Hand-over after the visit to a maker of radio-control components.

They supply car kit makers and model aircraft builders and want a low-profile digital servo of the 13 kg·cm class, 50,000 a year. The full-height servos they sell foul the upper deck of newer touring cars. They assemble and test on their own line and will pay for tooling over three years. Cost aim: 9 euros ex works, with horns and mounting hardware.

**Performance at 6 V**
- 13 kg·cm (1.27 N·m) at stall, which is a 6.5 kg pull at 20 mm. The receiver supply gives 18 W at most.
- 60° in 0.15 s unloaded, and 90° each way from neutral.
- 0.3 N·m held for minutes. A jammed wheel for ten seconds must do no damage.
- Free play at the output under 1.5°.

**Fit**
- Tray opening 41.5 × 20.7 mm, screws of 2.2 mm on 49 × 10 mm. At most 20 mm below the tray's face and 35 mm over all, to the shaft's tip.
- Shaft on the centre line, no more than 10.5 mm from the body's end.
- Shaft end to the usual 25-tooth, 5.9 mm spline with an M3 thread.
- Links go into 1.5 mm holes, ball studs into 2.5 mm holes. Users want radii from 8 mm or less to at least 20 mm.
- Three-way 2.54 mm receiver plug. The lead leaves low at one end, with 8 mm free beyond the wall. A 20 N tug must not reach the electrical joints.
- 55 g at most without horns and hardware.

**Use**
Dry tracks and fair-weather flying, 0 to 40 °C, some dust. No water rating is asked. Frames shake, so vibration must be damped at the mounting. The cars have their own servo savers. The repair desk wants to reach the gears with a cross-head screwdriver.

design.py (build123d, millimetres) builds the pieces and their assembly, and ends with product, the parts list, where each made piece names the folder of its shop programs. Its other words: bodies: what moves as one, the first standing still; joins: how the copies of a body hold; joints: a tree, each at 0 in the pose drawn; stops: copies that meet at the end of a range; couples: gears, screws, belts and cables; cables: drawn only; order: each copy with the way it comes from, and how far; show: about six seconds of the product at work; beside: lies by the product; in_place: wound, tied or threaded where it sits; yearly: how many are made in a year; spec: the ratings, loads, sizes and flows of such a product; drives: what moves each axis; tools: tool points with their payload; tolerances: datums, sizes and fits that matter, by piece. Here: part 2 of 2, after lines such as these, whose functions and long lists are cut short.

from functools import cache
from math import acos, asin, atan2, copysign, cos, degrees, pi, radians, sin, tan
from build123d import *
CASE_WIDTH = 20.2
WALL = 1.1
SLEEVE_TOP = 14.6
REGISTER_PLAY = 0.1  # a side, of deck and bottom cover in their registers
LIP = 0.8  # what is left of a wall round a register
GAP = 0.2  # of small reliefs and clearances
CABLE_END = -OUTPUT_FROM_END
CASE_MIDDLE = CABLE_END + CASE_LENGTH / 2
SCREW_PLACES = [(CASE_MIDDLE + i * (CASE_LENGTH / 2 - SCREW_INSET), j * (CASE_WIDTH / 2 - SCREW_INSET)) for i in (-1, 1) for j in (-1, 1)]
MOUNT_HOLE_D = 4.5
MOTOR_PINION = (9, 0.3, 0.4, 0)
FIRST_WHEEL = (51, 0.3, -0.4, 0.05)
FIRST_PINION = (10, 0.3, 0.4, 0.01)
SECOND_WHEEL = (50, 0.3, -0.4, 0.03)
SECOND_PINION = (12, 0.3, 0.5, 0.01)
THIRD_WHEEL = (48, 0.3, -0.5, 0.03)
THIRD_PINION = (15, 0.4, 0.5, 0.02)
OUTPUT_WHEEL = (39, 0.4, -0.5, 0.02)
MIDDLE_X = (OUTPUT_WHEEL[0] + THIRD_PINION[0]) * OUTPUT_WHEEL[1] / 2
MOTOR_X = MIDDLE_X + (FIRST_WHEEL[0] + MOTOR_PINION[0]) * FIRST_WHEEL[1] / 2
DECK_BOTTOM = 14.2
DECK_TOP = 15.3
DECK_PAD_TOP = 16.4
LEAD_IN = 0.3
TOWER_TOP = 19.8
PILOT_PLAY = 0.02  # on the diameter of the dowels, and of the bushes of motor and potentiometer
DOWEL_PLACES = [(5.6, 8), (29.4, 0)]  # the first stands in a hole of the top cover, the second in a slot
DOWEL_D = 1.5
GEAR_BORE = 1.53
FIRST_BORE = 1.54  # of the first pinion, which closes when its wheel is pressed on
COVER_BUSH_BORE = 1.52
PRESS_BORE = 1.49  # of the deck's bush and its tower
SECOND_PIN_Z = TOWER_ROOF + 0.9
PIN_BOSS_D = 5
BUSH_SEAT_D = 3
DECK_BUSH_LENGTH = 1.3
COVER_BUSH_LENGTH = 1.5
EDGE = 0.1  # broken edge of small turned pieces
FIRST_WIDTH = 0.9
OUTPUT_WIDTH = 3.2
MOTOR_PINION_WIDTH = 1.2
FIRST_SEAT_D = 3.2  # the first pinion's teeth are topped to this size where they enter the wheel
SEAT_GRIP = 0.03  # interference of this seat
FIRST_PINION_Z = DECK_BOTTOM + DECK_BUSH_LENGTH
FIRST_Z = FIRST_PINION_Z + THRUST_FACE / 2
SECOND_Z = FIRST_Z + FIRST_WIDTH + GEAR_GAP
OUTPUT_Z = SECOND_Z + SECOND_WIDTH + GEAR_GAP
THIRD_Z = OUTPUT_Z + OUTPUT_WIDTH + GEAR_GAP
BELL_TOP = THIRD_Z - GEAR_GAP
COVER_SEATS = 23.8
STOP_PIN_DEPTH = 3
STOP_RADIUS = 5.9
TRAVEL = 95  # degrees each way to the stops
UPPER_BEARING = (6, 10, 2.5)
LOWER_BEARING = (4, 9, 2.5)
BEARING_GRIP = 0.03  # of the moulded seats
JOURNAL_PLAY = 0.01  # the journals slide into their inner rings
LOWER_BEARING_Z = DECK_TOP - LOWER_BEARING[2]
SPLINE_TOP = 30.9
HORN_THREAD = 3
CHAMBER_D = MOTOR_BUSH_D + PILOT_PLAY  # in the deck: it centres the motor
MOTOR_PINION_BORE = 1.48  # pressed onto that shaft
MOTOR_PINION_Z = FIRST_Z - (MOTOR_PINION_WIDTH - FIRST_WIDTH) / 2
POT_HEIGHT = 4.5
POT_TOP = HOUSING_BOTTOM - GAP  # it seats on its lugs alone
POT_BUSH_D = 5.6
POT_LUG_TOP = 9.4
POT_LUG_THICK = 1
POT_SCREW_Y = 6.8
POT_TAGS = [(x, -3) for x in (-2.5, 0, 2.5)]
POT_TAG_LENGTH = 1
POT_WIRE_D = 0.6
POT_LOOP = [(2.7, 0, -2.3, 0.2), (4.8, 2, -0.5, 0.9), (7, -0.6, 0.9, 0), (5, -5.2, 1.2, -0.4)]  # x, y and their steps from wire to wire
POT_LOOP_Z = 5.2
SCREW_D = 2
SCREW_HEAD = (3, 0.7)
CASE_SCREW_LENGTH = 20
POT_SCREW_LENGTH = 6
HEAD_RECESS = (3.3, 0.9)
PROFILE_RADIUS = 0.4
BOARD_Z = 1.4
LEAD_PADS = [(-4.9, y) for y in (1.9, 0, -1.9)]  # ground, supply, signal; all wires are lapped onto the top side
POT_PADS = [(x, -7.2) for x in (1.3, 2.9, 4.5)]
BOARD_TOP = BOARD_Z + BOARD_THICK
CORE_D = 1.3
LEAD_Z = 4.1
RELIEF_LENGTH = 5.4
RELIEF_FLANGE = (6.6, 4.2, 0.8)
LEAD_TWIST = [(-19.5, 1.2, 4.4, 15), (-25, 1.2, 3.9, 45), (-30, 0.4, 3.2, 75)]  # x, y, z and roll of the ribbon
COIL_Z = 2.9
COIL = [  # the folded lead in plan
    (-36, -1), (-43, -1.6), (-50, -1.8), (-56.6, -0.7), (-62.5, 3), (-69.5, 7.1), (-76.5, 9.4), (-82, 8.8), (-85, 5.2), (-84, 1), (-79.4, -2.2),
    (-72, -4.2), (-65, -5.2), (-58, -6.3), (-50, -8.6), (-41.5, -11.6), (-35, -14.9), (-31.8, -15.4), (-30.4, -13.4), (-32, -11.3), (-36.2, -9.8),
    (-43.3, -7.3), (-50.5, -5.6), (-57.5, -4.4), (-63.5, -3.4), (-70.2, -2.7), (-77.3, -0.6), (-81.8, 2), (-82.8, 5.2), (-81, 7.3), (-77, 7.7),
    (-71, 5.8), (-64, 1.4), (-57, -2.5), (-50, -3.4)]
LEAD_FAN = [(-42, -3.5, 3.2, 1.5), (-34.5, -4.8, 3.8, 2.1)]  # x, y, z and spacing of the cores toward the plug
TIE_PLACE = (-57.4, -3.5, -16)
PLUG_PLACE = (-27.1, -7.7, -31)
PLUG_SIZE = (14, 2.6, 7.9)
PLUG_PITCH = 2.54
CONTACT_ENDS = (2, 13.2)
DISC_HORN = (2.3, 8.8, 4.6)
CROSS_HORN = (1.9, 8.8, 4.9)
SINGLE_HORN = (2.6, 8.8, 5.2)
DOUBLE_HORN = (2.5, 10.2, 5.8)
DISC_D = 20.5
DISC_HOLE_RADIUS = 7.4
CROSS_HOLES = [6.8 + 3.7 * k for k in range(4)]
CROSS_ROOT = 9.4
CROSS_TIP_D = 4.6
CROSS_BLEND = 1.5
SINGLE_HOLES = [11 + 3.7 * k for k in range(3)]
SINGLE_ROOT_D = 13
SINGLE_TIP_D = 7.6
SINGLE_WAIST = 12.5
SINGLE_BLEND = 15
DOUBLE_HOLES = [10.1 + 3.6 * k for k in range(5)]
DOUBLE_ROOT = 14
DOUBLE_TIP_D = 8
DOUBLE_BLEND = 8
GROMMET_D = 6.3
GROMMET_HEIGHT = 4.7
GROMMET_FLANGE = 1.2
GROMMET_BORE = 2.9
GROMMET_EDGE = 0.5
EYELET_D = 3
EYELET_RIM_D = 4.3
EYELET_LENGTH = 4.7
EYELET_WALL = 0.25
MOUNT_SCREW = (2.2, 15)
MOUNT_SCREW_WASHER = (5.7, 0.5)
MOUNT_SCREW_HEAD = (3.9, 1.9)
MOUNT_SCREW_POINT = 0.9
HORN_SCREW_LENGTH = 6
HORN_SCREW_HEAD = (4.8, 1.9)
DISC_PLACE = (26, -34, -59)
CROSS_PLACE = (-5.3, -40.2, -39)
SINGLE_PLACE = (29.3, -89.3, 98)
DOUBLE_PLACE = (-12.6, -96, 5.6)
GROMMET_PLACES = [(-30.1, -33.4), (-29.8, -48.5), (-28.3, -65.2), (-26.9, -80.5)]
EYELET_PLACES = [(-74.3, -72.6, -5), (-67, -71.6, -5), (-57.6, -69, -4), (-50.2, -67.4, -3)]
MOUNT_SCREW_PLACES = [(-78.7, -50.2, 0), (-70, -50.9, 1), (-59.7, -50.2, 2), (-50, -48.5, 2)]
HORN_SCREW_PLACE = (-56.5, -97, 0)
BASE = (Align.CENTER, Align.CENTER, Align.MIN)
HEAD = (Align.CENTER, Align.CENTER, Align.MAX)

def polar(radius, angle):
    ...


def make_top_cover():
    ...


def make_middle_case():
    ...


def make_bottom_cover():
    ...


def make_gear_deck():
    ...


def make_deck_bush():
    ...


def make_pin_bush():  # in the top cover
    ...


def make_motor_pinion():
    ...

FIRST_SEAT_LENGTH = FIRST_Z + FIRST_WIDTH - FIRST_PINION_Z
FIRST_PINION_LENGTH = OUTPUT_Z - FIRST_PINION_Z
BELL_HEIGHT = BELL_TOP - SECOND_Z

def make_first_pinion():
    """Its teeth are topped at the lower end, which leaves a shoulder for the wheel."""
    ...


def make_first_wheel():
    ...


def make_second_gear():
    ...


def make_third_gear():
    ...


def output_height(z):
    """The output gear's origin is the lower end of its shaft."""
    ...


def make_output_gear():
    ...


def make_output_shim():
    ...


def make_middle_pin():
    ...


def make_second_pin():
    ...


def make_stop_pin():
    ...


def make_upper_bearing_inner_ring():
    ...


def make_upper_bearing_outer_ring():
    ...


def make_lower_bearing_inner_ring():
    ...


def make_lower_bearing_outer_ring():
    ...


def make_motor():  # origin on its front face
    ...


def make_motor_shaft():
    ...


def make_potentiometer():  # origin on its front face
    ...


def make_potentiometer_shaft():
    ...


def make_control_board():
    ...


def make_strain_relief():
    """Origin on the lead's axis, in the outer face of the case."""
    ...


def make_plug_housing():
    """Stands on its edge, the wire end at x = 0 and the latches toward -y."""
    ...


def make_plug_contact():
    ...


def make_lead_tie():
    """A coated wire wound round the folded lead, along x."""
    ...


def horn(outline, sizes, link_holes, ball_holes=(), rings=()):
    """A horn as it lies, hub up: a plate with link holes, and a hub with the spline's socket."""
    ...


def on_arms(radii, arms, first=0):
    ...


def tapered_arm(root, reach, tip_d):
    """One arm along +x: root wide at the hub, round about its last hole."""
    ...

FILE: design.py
@cache
def make_disc_horn():
    with BuildSketch() as outline:
        Circle(DISC_D / 2)
    return horn(outline.sketch, DISC_HORN, on_arms([DISC_HOLE_RADIUS], 4, 45), on_arms([DISC_HOLE_RADIUS], 4))


@cache
def make_cross_horn():
    arm = tapered_arm(CROSS_ROOT, CROSS_HOLES[-1], CROSS_TIP_D)
    with BuildSketch() as outline:
        with PolarLocations(0, 4):
            add(arm)
        fillet(outline.vertices().sort_by_distance((0, 0))[:4], CROSS_BLEND)
    return horn(outline.sketch, CROSS_HORN, on_arms(CROSS_HOLES, 4), rings=on_arms(CROSS_HOLES[2:3], 4))


@cache
def make_single_horn():
    root, tip, reach = SINGLE_ROOT_D / 2, SINGLE_TIP_D / 2, SINGLE_HOLES[-1]
    to_waist = (SINGLE_WAIST**2 + tip**2) ** 0.5
    x, y = polar(root, asin(tip / to_waist) + acos(root / to_waist))
    with BuildSketch() as outline:
        with BuildLine():
            ThreePointArc((x, y), (-root, 0), (x, -y))
            ThreePointArc((reach, tip), (reach + tip, 0), (reach, -tip))
            for side in (1, -1):
                FilletPolyline((x, side * y), (SINGLE_WAIST, side * tip), (reach, side * tip), radius=SINGLE_BLEND)
        make_face()
    middle = on_arms(SINGLE_HOLES[1:2], 1)
    return horn(outline.sketch, SINGLE_HORN, middle, on_arms(SINGLE_HOLES[::2], 1), rings=middle)


@cache
def make_double_horn():
    arm = tapered_arm(DOUBLE_ROOT, DOUBLE_HOLES[-1], DOUBLE_TIP_D)
    with BuildSketch() as outline:
        with PolarLocations(0, 2):
            add(arm)
        fillet(outline.vertices().sort_by_distance((0, 0))[:2], DOUBLE_BLEND)
    ball = on_arms(DOUBLE_HOLES[3:4], 1)  # on one arm only
    links, rings = ([place for place in on_arms(radii, 2) if place not in ball] for radii in (DOUBLE_HOLES, DOUBLE_HOLES[1::2]))
    return horn(outline.sketch, DOUBLE_HORN, links, ball, rings)


@cache
def make_grommet():
    """Its waist fills an ear's hole, and its flanges pinch the ear."""
    with BuildPart() as grommet:
        with BuildSketch(Plane.XZ) as section:
            with Locations((GROMMET_BORE / 2, 0)):
                Rectangle((GROMMET_D - GROMMET_BORE) / 2, GROMMET_HEIGHT, align=Align.MIN)
            with Locations((MOUNT_HOLE_D / 2, GROMMET_FLANGE)):
                Rectangle(GROMMET_D, GROMMET_HEIGHT - 2 * GROMMET_FLANGE, align=Align.MIN, mode=Mode.SUBTRACT)
            fillet(section.vertices().group_by(Axis.X)[-1], GROMMET_EDGE)
            fillet(section.vertices().group_by(Axis.X)[1], LEAD_IN)
        revolve(axis=Axis.Z)
    return grommet.part


def make_eyelet():
    """The rim's face lies on z = 0, and the barrel points to -z."""
    with BuildPart() as eyelet:
        Cylinder(EYELET_RIM_D / 2, EYELET_WALL, align=HEAD)
        Cylinder(EYELET_D / 2, EYELET_LENGTH, align=HEAD)
        Hole(EYELET_D / 2 - EYELET_WALL)
        fillet(eyelet.faces().sort_by(Axis.Z)[-1].inner_wires()[0].edges(), PROFILE_RADIUS)
    return eyelet.part


def pan_screw(d, length, head, point, washer=None):
    """A pan head screw with a cross recess; the head bears on z = 0."""
    head_d, head_height = head
    with BuildPart() as recess:
        with Locations((0, 0, head_height)):
            Cone(0.1 * head_d, 0.32 * head_d, 0.8 * head_height, align=HEAD)
        with BuildSketch():
            with PolarLocations(0, 2, angular_range=180):
                Rectangle(head_d, 0.16 * head_d)
        extrude(amount=head_height, mode=Mode.INTERSECT)
    with BuildPart() as screw:
        Cylinder(head_d / 2, head_height, align=BASE)
        fillet(screw.edges().group_by(Axis.Z)[-1], min(0.5 * head_height, 0.22 * head_d))
        if washer:
            Cylinder(washer[0] / 2, washer[1], align=BASE)
        Cylinder(d / 2, length, align=HEAD)
        chamfer(screw.edges().group_by(Axis.Z)[0], point)
        add(recess.part, mode=Mode.SUBTRACT)
    return screw.part


def make_case_screw():
    return pan_screw(SCREW_D, CASE_SCREW_LENGTH, SCREW_HEAD, LEAD_IN)


def make_potentiometer_screw():
    return pan_screw(SCREW_D, POT_SCREW_LENGTH, SCREW_HEAD, LEAD_IN)


def make_mounting_screw():
    return pan_screw(*MOUNT_SCREW, MOUNT_SCREW_HEAD, MOUNT_SCREW_POINT, MOUNT_SCREW_WASHER)


def make_horn_screw():
    return pan_screw(HORN_THREAD, HORN_SCREW_LENGTH, HORN_SCREW_HEAD, LEAD_IN)


def placed(x, y, heading=0, z=0):
    return Location((x, y, z), heading)


def lying(place, head_d, shank_d, length):
    """A headed piece on its side: rim and tip touch the floor, and the tip points away from -y."""
    x, y, heading = place
    tilt = asin((head_d - shank_d) / 2 / (length**2 + (head_d - shank_d) ** 2 / 4) ** 0.5)
    return Location((x, y, head_d / 2 * cos(tilt)), -heading) * Rot(90 - degrees(tilt), 0, 0)


def mesh_angle(angle, gear, mate, toward):
    """How far mate is turned to mesh with gear, which is turned by angle; mate lies at the bearing toward."""
    return toward + 180 + 180 / mate[0] - (angle - toward) * gear[0] / mate[0]


THIRD_ANGLE = mesh_angle(0, OUTPUT_WHEEL, THIRD_PINION, 0)
SECOND_ANGLE = mesh_angle(THIRD_ANGLE, THIRD_WHEEL, SECOND_PINION, 0)
FIRST_ANGLE = mesh_angle(SECOND_ANGLE, SECOND_WHEEL, FIRST_PINION, 180)
MOTOR_ANGLE = mesh_angle(FIRST_ANGLE, FIRST_WHEEL, MOTOR_PINION, 0)
PLUG_LOCATION = placed(*PLUG_PLACE, z=PLUG_SIZE[2] / 2)
SCREW_UP = Rot(180, 0, 0)


def run_of(points, first, last):
    """Points of a cable on the case, each with the direction in which it passes."""
    points = [Vector(p) for p in points]
    ways = [Vector(first), *[(c - b).normalized() + (b - a).normalized() for a, b, c in zip(points, points[1:], points[2:])], Vector(last)]
    return [["case", [round(v, 2) for v in p], [round(v, 3) for v in way.normalized()]] for p, way in zip(points, ways)]


def lead_core(k):
    """Core k of the ribbon (-1 ground, 0 supply, 1 signal), from its pad through the relief and the coil to its contact."""
    inside = [(*LEAD_PADS[k + 1], BOARD_TOP), *[(x, -k * CORE_D, LEAD_Z) for x in (CABLE_END + WALL + RELIEF_FLANGE[2], CABLE_END - RELIEF_LENGTH)]]
    twist = [(x, y - k * CORE_D * cos(radians(roll)), z + k * CORE_D * sin(radians(roll))) for x, y, z, roll in LEAD_TWIST]
    coil = [(x, y, COIL_Z + k * CORE_D) for x, y in COIL]
    fan = [(x, y, z + k * spacing) for x, y, z, spacing in LEAD_FAN]
    plug = [(PLUG_LOCATION * Pos(x, 0, k * PLUG_PITCH)).position for x in (-1, CONTACT_ENDS[0])]
    run = run_of(inside + twist + coil + fan + plug, (-1, 0, 1.6), plug[1] - plug[0])
    run[1][2] = run[2][2] = [-1, 0, 0]
    run[-2][2] = run[-1][2]
    return run


def pot_wire(k):
    """Wire k of three nested loops, long enough to solder the board outside the case."""
    loop = [(x + k * dx, y + k * dy, POT_LOOP_Z) for x, y, dx, dy in POT_LOOP]
    tag, pad = (*POT_TAGS[-1 - k], POT_TOP - POT_HEIGHT - POT_TAG_LENGTH), (*POT_PADS[k], BOARD_TOP)
    return run_of([tag, *loop, pad], (0, 1, -1), (-1, -0.3, -1.5))


if __name__ == "__main__":
    bush, contact, case_screw, pot_screw = make_pin_bush(), make_plug_contact(), make_case_screw(), make_potentiometer_screw()
    grommet, eyelet, mounting_screw = make_grommet(), make_eyelet(), make_mounting_screw()
    assembly = Compound(children=[
        Location() * make_middle_case(),  # Middle case-1
        Location() * make_top_cover(),  # Top cover-1
        Location() * make_bottom_cover(),  # Bottom cover-1
        Location() * make_gear_deck(),  # Gear deck-1
        Location((MIDDLE_X, 0, DECK_BOTTOM)) * make_deck_bush(),  # Deck bush-1
        *[Location((x, 0, COVER_SEATS)) * bush for x in (MIDDLE_X, MOTOR_X)],  # Pin bush
        Location((MIDDLE_X, 0, DECK_BOTTOM)) * make_middle_pin(),  # Middle pin-1
        Location((MOTOR_X, 0, SECOND_PIN_Z)) * make_second_pin(),  # Second pin-1
        Location((MOTOR_X, 0, DECK_BOTTOM)) * make_motor(),  # Motor-1
        Location((MOTOR_X, 0, DECK_BOTTOM)) * make_motor_shaft(),  # Motor shaft-1
        Location((MOTOR_X, 0, MOTOR_PINION_Z), MOTOR_ANGLE) * make_motor_pinion(),  # Motor pinion-1
        Location((MIDDLE_X, 0, FIRST_Z), FIRST_ANGLE) * make_first_wheel(),  # First wheel-1
        Location((MIDDLE_X, 0, FIRST_PINION_Z), FIRST_ANGLE) * make_first_pinion(),  # First pinion-1
        Location((MOTOR_X, 0, SECOND_Z), SECOND_ANGLE) * make_second_gear(),  # Second gear-1
        Location((MIDDLE_X, 0, OUTPUT_Z), THIRD_ANGLE) * make_third_gear(),  # Third gear-1
        Location((0, 0, LOWER_BEARING_Z)) * make_output_gear(),  # Output gear-1
        Location((0, 0, DECK_TOP)) * make_output_shim(),  # Output shim-1
        Location((-STOP_RADIUS, 0, OUTPUT_Z + OUTPUT_WIDTH - STOP_PIN_DEPTH)) * make_stop_pin(),  # Stop pin-1
        Location((0, 0, COVER_SEATS)) * make_upper_bearing_inner_ring(),  # Upper bearing inner ring-1
        Location((0, 0, COVER_SEATS)) * make_upper_bearing_outer_ring(),  # Upper bearing outer ring-1
        Location((0, 0, LOWER_BEARING_Z)) * make_lower_bearing_inner_ring(),  # Lower bearing inner ring-1
        Location((0, 0, LOWER_BEARING_Z)) * make_lower_bearing_outer_ring(),  # Lower bearing outer ring-1
        Location((0, 0, POT_TOP)) * make_potentiometer(),  # Potentiometer-1
        Location((0, 0, POT_TOP)) * make_potentiometer_shaft(),  # Potentiometer shaft-1
        *[Location((0, y, POT_LUG_TOP - POT_LUG_THICK)) * SCREW_UP * pot_screw for y in (-POT_SCREW_Y, POT_SCREW_Y)],  # Potentiometer screw
        Location((0, 0, BOARD_Z)) * make_control_board(),  # Control board-1
        Location((CABLE_END, 0, LEAD_Z)) * make_strain_relief(),  # Strain relief-1
        *[Location((x, y, HEAD_RECESS[1])) * SCREW_UP * case_screw for x, y in SCREW_PLACES],  # Case screw
        PLUG_LOCATION * make_plug_housing(),  # Plug housing-1
        *[PLUG_LOCATION * Pos(0, 0, k * PLUG_PITCH) * contact for k in (-1, 0, 1)],  # Plug contact
        placed(*TIE_PLACE, z=COIL_Z) * make_lead_tie(),  # Lead tie-1
        placed(*DISC_PLACE) * make_disc_horn(),  # Disc horn-1
        placed(*CROSS_PLACE) * make_cross_horn(),  # Cross horn-1
        placed(*SINGLE_PLACE) * make_single_horn(),  # Single horn-1
        placed(*DOUBLE_PLACE) * make_double_horn(),  # Double horn-1
        *[placed(*place) * grommet for place in GROMMET_PLACES],  # Grommet
        *[lying(place, EYELET_RIM_D, EYELET_D, EYELET_LENGTH - EYELET_WALL) * Pos(0, 0, EYELET_WALL) * eyelet for place in EYELET_PLACES],  # Eyelet
        *[lying(place, MOUNT_SCREW_WASHER[0], MOUNT_SCREW[0], MOUNT_SCREW[1] - MOUNT_SCREW_POINT) * mounting_screw for place in MOUNT_SCREW_PLACES],  # Mounting screw
        lying(HORN_SCREW_PLACE, HORN_SCREW_HEAD[0], HORN_THREAD, HORN_SCREW_LENGTH - LEAD_IN) * make_horn_screw(),  # Horn screw-1
    ])

UP, DOWN = [0, 0, 1], [0, 0, -1]
RATIOS = [-wheel[0] / pinion[0] for wheel, pinion in ((OUTPUT_WHEEL, THIRD_PINION), (THIRD_WHEEL, SECOND_PINION), (SECOND_WHEEL, FIRST_PINION), (FIRST_WHEEL, MOTOR_PINION))]
STALL_TORQUE = 1.27  # N m, 13 kg cm
TIGHT_SEAT = [-0.07, 0]  # moulded dowels, and seats of pressed pins and bushes, are never over size
BEARING_SEAT = [-0.065, BEARING_GRIP]  # never loose on the ring
PILOT_SEAT = [-0.05, 0.03]
SEAT_POSITION = 0.11  # the best that a tuned mould holds; the meshes neither bind nor lose contact within it
WIDE_POSITION = 0.13  # of the deck's dowel, and its seats of lower bearing and second pin
BRASS_BORE = "H6"
HARD_BORE = [-0.01, 0.015]  # gauged after hardening
GREASE = "synthetic lithium grease with PTFE, NLGI 1, 0.3 g"
NYLON = {"material": "PA6-GF30", "finish": "black plastic"}
BRASS = {"material": "brass C360", "finish": "brass"}
GEAR_STEEL = {"material": "case-hardening steel 16MnCr5", "finish": "steel"}
MOTOR = "brushed iron-core DC motor 17 x 12, 6 V, 24000 rpm at 0.15 A, stall 0.007 N m at 3.25 A"
POT = "servo potentiometer 5k linear, 220 degrees, flatted shaft"
PLUG = "servo plug, 3-way 2.54 mm, with crimp contacts"
UPPER = "ball bearing MR106 open, greased, 6 x 10 x 2.5"
LOWER = "ball bearing 684 open, greased, 4 x 9 x 2.5"
KIT = ["Disc horn-1", "Cross horn-1", "Single horn-1", "Double horn-1", "Horn screw-1", *[f"{name}-{k}" for name in ("Grommet", "Eyelet", "Mounting screw") for k in range(1, 5)]]


def screw(name, d, pitch, length, grams, finish="nickel"):
    return {"bought": name, "material": "steel", "finish": finish, "grams": grams, "threads": [{"male": True, "d": d, "pitch": pitch, "from": [0, 0, 0], "to": [0, 0, -length]}]}


def seat(place, z, d, size, position=SEAT_POSITION):
    """A moulded seat or dowel, held closely in its size and, from the middle pin's seat, in its place."""
    return {"at": [*place, z], "d": d, "size": size, **({"position": position} if position else {})}


def sized_bore(bore, size, z, *more):
    """A piece runs true to its broached bore, which is datum A."""
    return {"general": "ISO 2768-fH", "datums": [[bore / 2, 0, z]], "features": [{"at": [0, 0, z], "d": bore, "size": size}, *more]}


def put(way, travel, *copies):
    return {"put": list(copies), "from": way, "travel": travel}


product = {
    "name": "Low-profile digital RC servo, 13 kg cm",
    "yearly": 50000,
    "pieces": {
        "Top cover": {"folder": "top_cover", **NYLON},
        "Middle case": {"folder": "middle_case", "material": "aluminium 6063-T6", "finish": "#d22630 anodised aluminium"},
        "Bottom cover": {"folder": "bottom_cover", **NYLON},
        "Gear deck": {"folder": "gear_deck", **NYLON},
        "Deck bush": {"folder": "deck_bush", **BRASS},
        "Pin bush": {"folder": "pin_bush", **BRASS},
        "Motor pinion": {"folder": "motor_pinion", **BRASS},
        "First wheel": {"folder": "first_wheel", **BRASS},
        "First pinion": {"folder": "first_pinion", **GEAR_STEEL},
        "Second gear": {"folder": "second_gear", **GEAR_STEEL},
        "Third gear": {"folder": "third_gear", **GEAR_STEEL},
        "Output gear": {"folder": "output_gear", "material": "case-hardening steel 16MnCr5", "finish": "nickel"},
        "Control board": {"folder": "control_board", "material": "FR4", "finish": "green"},
        "Strain relief": {"folder": "strain_relief", "material": "rubber NBR", "finish": "black rubber"},
        "Disc horn": {"folder": "disc_horn", **NYLON},
        "Cross horn": {"folder": "cross_horn", **NYLON},
        "Single horn": {"folder": "single_horn", **NYLON},
        "Double horn": {"folder": "double_horn", **NYLON},
        "Grommet": {"folder": "grommet", "material": "rubber NBR", "finish": "black rubber"},
        "Motor": {"bought": MOTOR, "material": "steel", "finish": "zinc steel", "grams": 12.8},
        "Motor shaft": {"bought": MOTOR, "material": "steel", "finish": "steel", "grams": 0.2},
        "Potentiometer": {"bought": POT, "material": "PBT-GF30", "finish": "black plastic", "grams": 0.8},
        "Potentiometer shaft": {"bought": POT, "material": "acetal (POM)", "finish": "black plastic", "grams": 0.1},
        "Upper bearing inner ring": {"bought": UPPER, "material": "bearing steel 100Cr6", "finish": "steel", "grams": 0.2},
        "Upper bearing outer ring": {"bought": UPPER, "material": "bearing steel 100Cr6", "finish": "steel", "grams": 0.45},
        "Lower bearing inner ring": {"bought": LOWER, "material": "bearing steel 100Cr6", "finish": "steel", "grams": 0.17},
        "Lower bearing outer ring": {"bought": LOWER, "material": "bearing steel 100Cr6", "finish": "steel", "grams": 0.45},
        "Output shim": {"bought": "shim ring 4 x 5.3 x 0.2", "material": "stainless spring steel 301", "finish": "steel", "grams": 0.015},
        "Middle pin": {"bought": "hardened ground dowel pin 1.5 x 11", "material": "bearing steel 100Cr6", "finish": "steel", "grams": 0.15},
        "Second pin": {"bought": "hardened ground dowel pin 1.5 x 7", "material": "bearing steel 100Cr6", "finish": "steel", "grams": 0.1},
        "Stop pin": {"bought": "coiled spring pin 2 x 5, heavy duty, ISO 8748", "material": "spring steel", "finish": "steel", "grams": 0.09},
        "Case screw": screw("thread-forming pan head screw 2 x 20, cross recess, small head", SCREW_D, -0.6, CASE_SCREW_LENGTH, 0.42),
        "Potentiometer screw": screw("thread-forming pan head screw 2 x 6, cross recess, small head", SCREW_D, -0.6, POT_SCREW_LENGTH, 0.15),
        "Mounting screw": screw("washer head tapping screw 2.2 x 15, cross recess", MOUNT_SCREW[0], -0.8, MOUNT_SCREW[1], 0.5),
        "Horn screw": screw("pan head machine screw M3 x 6, cross recess, small head", HORN_THREAD, 0.5, HORN_SCREW_LENGTH, 0.5),
        "Eyelet": {"bought": "eyelet 3 x 4.7, nickel-plated brass", "material": "brass C260", "finish": "nickel", "grams": 0.1},
        "Plug housing": {"bought": PLUG, "material": "PBT-GF30", "finish": "black plastic", "grams": 0.2},
        "Plug contact": {"bought": PLUG, "material": "phosphor bronze", "finish": "nickel", "grams": 0.06},
        "Lead tie": {"bought": "coated twist tie 1.8 x 70", "material": "PVC", "finish": "black plastic", "grams": 0.2},
    },
    "bodies": {
        "case": ["Middle case-1"],
        "output": ["Output gear-1", "Output shim-1", "Stop pin-1", "Upper bearing inner ring-1", "Lower bearing inner ring-1", "Potentiometer shaft-1"],
        "third gear": ["Third gear-1"],
        "second gear": ["Second gear-1"],
        "first gear": ["First wheel-1", "First pinion-1"],
        "rotor": ["Motor shaft-1", "Motor pinion-1"],
    },
    "joins": [
        ["Deck bush-1", "Gear deck-1", "press"],
        ["Pin bush-1", "Top cover-1", "press"],
        ["Pin bush-2", "Top cover-1", "press"],
        ["Middle pin-1", "Deck bush-1", "press"],
        ["Second pin-1", "Gear deck-1", "press"],  # a push fit, shut in by the top cover
        ["Lower bearing outer ring-1", "Gear deck-1", "press"],  # a push fit, shut in by the output gear's shoulder
        ["Upper bearing outer ring-1", "Top cover-1", "press"],  # a push fit, shut in by the output gear's shoulder
        ["Potentiometer shaft-1", "Output gear-1", "press"],  # a push fit; the rotor's own end float is more than the output's, so the bearings take all thrust
        ["Stop pin-1", "Output gear-1", "press"],  # sprung into a through hole, to height
        ["First pinion-1", "First wheel-1", "press"],
        ["Motor pinion-1", "Motor shaft-1", "press"],
        ["Motor-1", "Middle case-1", "glue"],  # the deck seats, centres and clocks it; the glue fills the gap and leads its heat to the case
        ["Motor-1", "Control board-1", "solder"],
    ],
    "joints": [
        {"name": "output", "type": "hinge", "on": "case", "moves": "output", "at": [0, 0, OUTPUT_Z], "axis": UP, "range": [-TRAVEL, TRAVEL]},
        {"name": "third gear", "type": "hinge", "on": "case", "moves": "third gear", "at": [MIDDLE_X, 0, THIRD_Z], "axis": UP},
        {"name": "second gear", "type": "hinge", "on": "case", "moves": "second gear", "at": [MOTOR_X, 0, BELL_TOP], "axis": UP},
        {"name": "first gear", "type": "hinge", "on": "case", "moves": "first gear", "at": [MIDDLE_X, 0, SECOND_Z], "axis": UP},
        {"name": "rotor", "type": "hinge", "on": "case", "moves": "rotor", "at": [MOTOR_X, 0, DECK_BOTTOM], "axis": UP},
    ],
    "stops": [{"joint": "output", "at": end, "between": ["Stop pin-1", "Top cover-1"]} for end in (-TRAVEL, TRAVEL)],
    "couples": [
        {"follows": "third gear", "drive": "output", "ratio": RATIOS[0], "between": ["Third gear-1", "Output gear-1"]},
        {"follows": "second gear", "drive": "third gear", "ratio": RATIOS[1], "between": ["Second gear-1", "Third gear-1"]},
        {"follows": "first gear", "drive": "second gear", "ratio": RATIOS[2], "between": ["First pinion-1", "Second gear-1"]},
        {"follows": "rotor", "drive": "first gear", "ratio": RATIOS[3], "between": ["Motor pinion-1", "First wheel-1"]},
    ],
    # The motor has 1.85 ohm and 2.28 mN m/A. The bridge passes 2.96 A at stall, which less 0.15 A of friction is 6.4 mN m;
    # 295:1 makes 1.27 N m of it at 67 %, and the greased train gives 68 to 76 %. Unloaded it turns 60 degrees in 0.13 s.
    # The controller measures the motor's current and holds it to 2.96 A at all times, in the cold and in reversals too.
    # After 1 s at stall the controller cuts the current to 1 A (2 W, the rated torque) until the output moves or the command is met.
    "drives": [{"joint": "output", "by": ["Motor-1", "Motor shaft-1"], "rated": 0.4, "peak": STALL_TORQUE, "speed": 470, "brake": False}],
    "tools": [{"on": "Output gear-1", "at": [0, 0, SPLINE_TOP], "payload_kg": 6.5}],
    # Supply rail: 4.8 to 6 V from the receiver, up to 3 A at stall, by the red and brown cores (22 AWG) to J1.
    # Logic rail: 3.3 V, 10 mA, from the regulator U2, for the controller U1 and the potentiometer.
    # Motor: the bridge Q1 to Q4 (5 A), its tags soldered into the board at M1.
    # Potentiometer: three wires to RV1, its wiper to the controller's converter.
    # Command: the orange core to J1, through 2.2 k to the controller. There is no brake, fan or stop button.
    "cables": [
        *[{"d": CORE_D, "finish": finish, "through": lead_core(k)} for k, finish in ((-1, "#4a1f1c plastic"), (0, "#d8232a plastic"), (1, "#f7891e plastic"))],
        *[{"d": POT_WIRE_D, "finish": f"{colour} plastic", "through": pot_wire(k)} for k, colour in enumerate(("red", "white", "black"))],
    ],
    # The lead is threaded through the relief, and all wires are soldered, before the board goes in; cables have no steps
    "order": [
        {"group": "cover", "steps": [
            {"put": ["Top cover-1"]},
            put(DOWN, 12, "Pin bush-1", "Pin bush-2"),
            put(DOWN, 14, "Upper bearing outer ring-1", "Upper bearing inner ring-1")]},
        {"group": "motor", "steps": [{"put": ["Motor-1", "Motor shaft-1"]}, put(UP, 4, "Motor pinion-1")]},
        {"group": "deck", "steps": [
            {"put": ["Gear deck-1"]},
            put(UP, 8, "Deck bush-1", "Second pin-1"),
            put(UP, 8, "Lower bearing outer ring-1", "Lower bearing inner ring-1"),
            put(DOWN, 10, "Potentiometer-1", "Potentiometer shaft-1"),
            put(DOWN, 8, "Potentiometer screw-1", "Potentiometer screw-2"),
            put(DOWN, 12, "@motor")]},
        {"group": "first gear", "steps": [{"put": ["First wheel-1"]}, put(UP, 4, "First pinion-1")]},
        {"group": "output", "steps": [{"put": ["Output gear-1"]}, put(UP, 14, "Stop pin-1"), put(DOWN, 4, "Output shim-1")]},  # grease holds the shim on
        {"put": ["Middle case-1"]},
        put(UP, 16, "@deck"),
        # Each gear is greased in its bore, on its thrust faces and on its teeth as it goes in.
        {"put": ["@first gear"], "path": [[-1.2, 0, 0], [0, 0, 12]]},
        put(UP, 12, "Middle pin-1"),
        put(UP, 12, "Second gear-1"),
        put(UP, 14, "@output"),
        put(UP, 14, "Third gear-1"),
        put(UP, 18, "@cover"),
        put(DOWN, 8, "Strain relief-1"),
        put(DOWN, 5, "Control board-1"),
        put(DOWN, 5, "Bottom cover-1"),
        put(DOWN, 22, *[f"Case screw-{k}" for k in range(1, 5)]),
        put(UP, 10, "Plug housing-1", "Plug contact-1", "Plug contact-2", "Plug contact-3"),
        {"put": ["Lead tie-1"], "in_place": "wound"},
        put(UP, 10, *KIT),
    ],
    "beside": KIT,
    "tolerances": {
        # The middle pin is in all four meshes, so its seat is datum B of deck and cover.
        "Gear deck": {
            "datums": [[MIDDLE_X + PIN_BOSS_D, 0, DECK_BOTTOM], [MIDDLE_X + BUSH_SEAT_D / 2, 0, DECK_TOP - LEAD_IN], [CASE_MIDDLE, CASE_WIDTH / 2 - LIP - REGISTER_PLAY, DECK_TOP]],
            "features": [
                seat((MIDDLE_X, 0), DECK_TOP - EDGE, BUSH_SEAT_D, TIGHT_SEAT, None),
                seat((0, 0), DECK_BOTTOM, LOWER_BEARING[1] - BEARING_GRIP, BEARING_SEAT, WIDE_POSITION),
                seat((0, 0), LOWER_BEARING_Z - GAP, POT_BUSH_D + PILOT_PLAY, PILOT_SEAT, None),  # on the bearing seat's core pin
                seat((MOTOR_X, 0), TOWER_TOP - EDGE, PRESS_BORE, TIGHT_SEAT, WIDE_POSITION),
                seat((MOTOR_X, 0), DECK_TOP - EDGE, CHAMBER_D, PILOT_SEAT),
                seat(DOWEL_PLACES[0], DECK_PAD_TOP - EDGE, DOWEL_D, TIGHT_SEAT, WIDE_POSITION),
                seat(DOWEL_PLACES[1], DECK_PAD_TOP - EDGE, DOWEL_D, TIGHT_SEAT, None)]},
        "Top cover": {
            "datums": [[CASE_MIDDLE, (LIP - CASE_WIDTH) / 2, SLEEVE_TOP], [MIDDLE_X + BUSH_SEAT_D / 2, 0, COVER_SEATS + 1], [CASE_MIDDLE, CASE_WIDTH / 2 - LIP, DECK_TOP]],
            "features": [
                seat((MIDDLE_X, 0), COVER_SEATS + 1, BUSH_SEAT_D, TIGHT_SEAT, None),
                seat((0, 0), COVER_SEATS + 1, UPPER_BEARING[1] - BEARING_GRIP, BEARING_SEAT),
                seat((MOTOR_X, 0), COVER_SEATS + 1, BUSH_SEAT_D, TIGHT_SEAT),
                seat(DOWEL_PLACES[0], DECK_PAD_TOP + EDGE, DOWEL_D + PILOT_PLAY, PILOT_SEAT)]},
        "Deck bush": sized_bore(PRESS_BORE, BRASS_BORE, DECK_BUSH_LENGTH / 2),
        "Pin bush": sized_bore(COVER_BUSH_BORE, BRASS_BORE, COVER_BUSH_LENGTH / 2),
        "Motor pinion": sized_bore(MOTOR_PINION_BORE, BRASS_BORE, MOTOR_PINION_WIDTH / 2),
        "First pinion": sized_bore(FIRST_BORE, HARD_BORE, FIRST_PINION_LENGTH / 2, {"at": [FIRST_SEAT_D / 2, 0, FIRST_SEAT_LENGTH / 2], "size": [-0.005, 0.02]}),
        "First wheel": {"general": "ISO 2768-fH", "features": [{"at": [(FIRST_SEAT_D - SEAT_GRIP) / 2, 0, FIRST_WIDTH / 2], "size": "H7"}]},
        "Second gear": sized_bore(GEAR_BORE, HARD_BORE, BELL_HEIGHT),
        "Third gear": sized_bore(GEAR_BORE, HARD_BORE, OUTPUT_WIDTH),
        "Output gear": {"features": [{"at": [0, 0, output_height(z) + bearing[2] / 2], "d": bearing[0] - JOURNAL_PLAY, "size": "h5"}
                                     for z, bearing in ((LOWER_BEARING_Z, LOWER_BEARING), (COVER_SEATS, UPPER_BEARING))]},
    },
    "show": [{"move": {"output": angle}, "seconds": seconds} for angle, seconds in ((90, 1.2), (-90, 1.8), (45, 1.2), (-45, 1), (0, 0.8))],
    "spec": {
        "grams": 54,
        "volts": 6,
        "watts": 18,  # the most, at stall
        "loads": [{"joint": "output", "newton_metres": STALL_TORQUE}],
        "lubricant": GREASE,
        "mates": [["Output gear-1", "M3"]],
    },
}
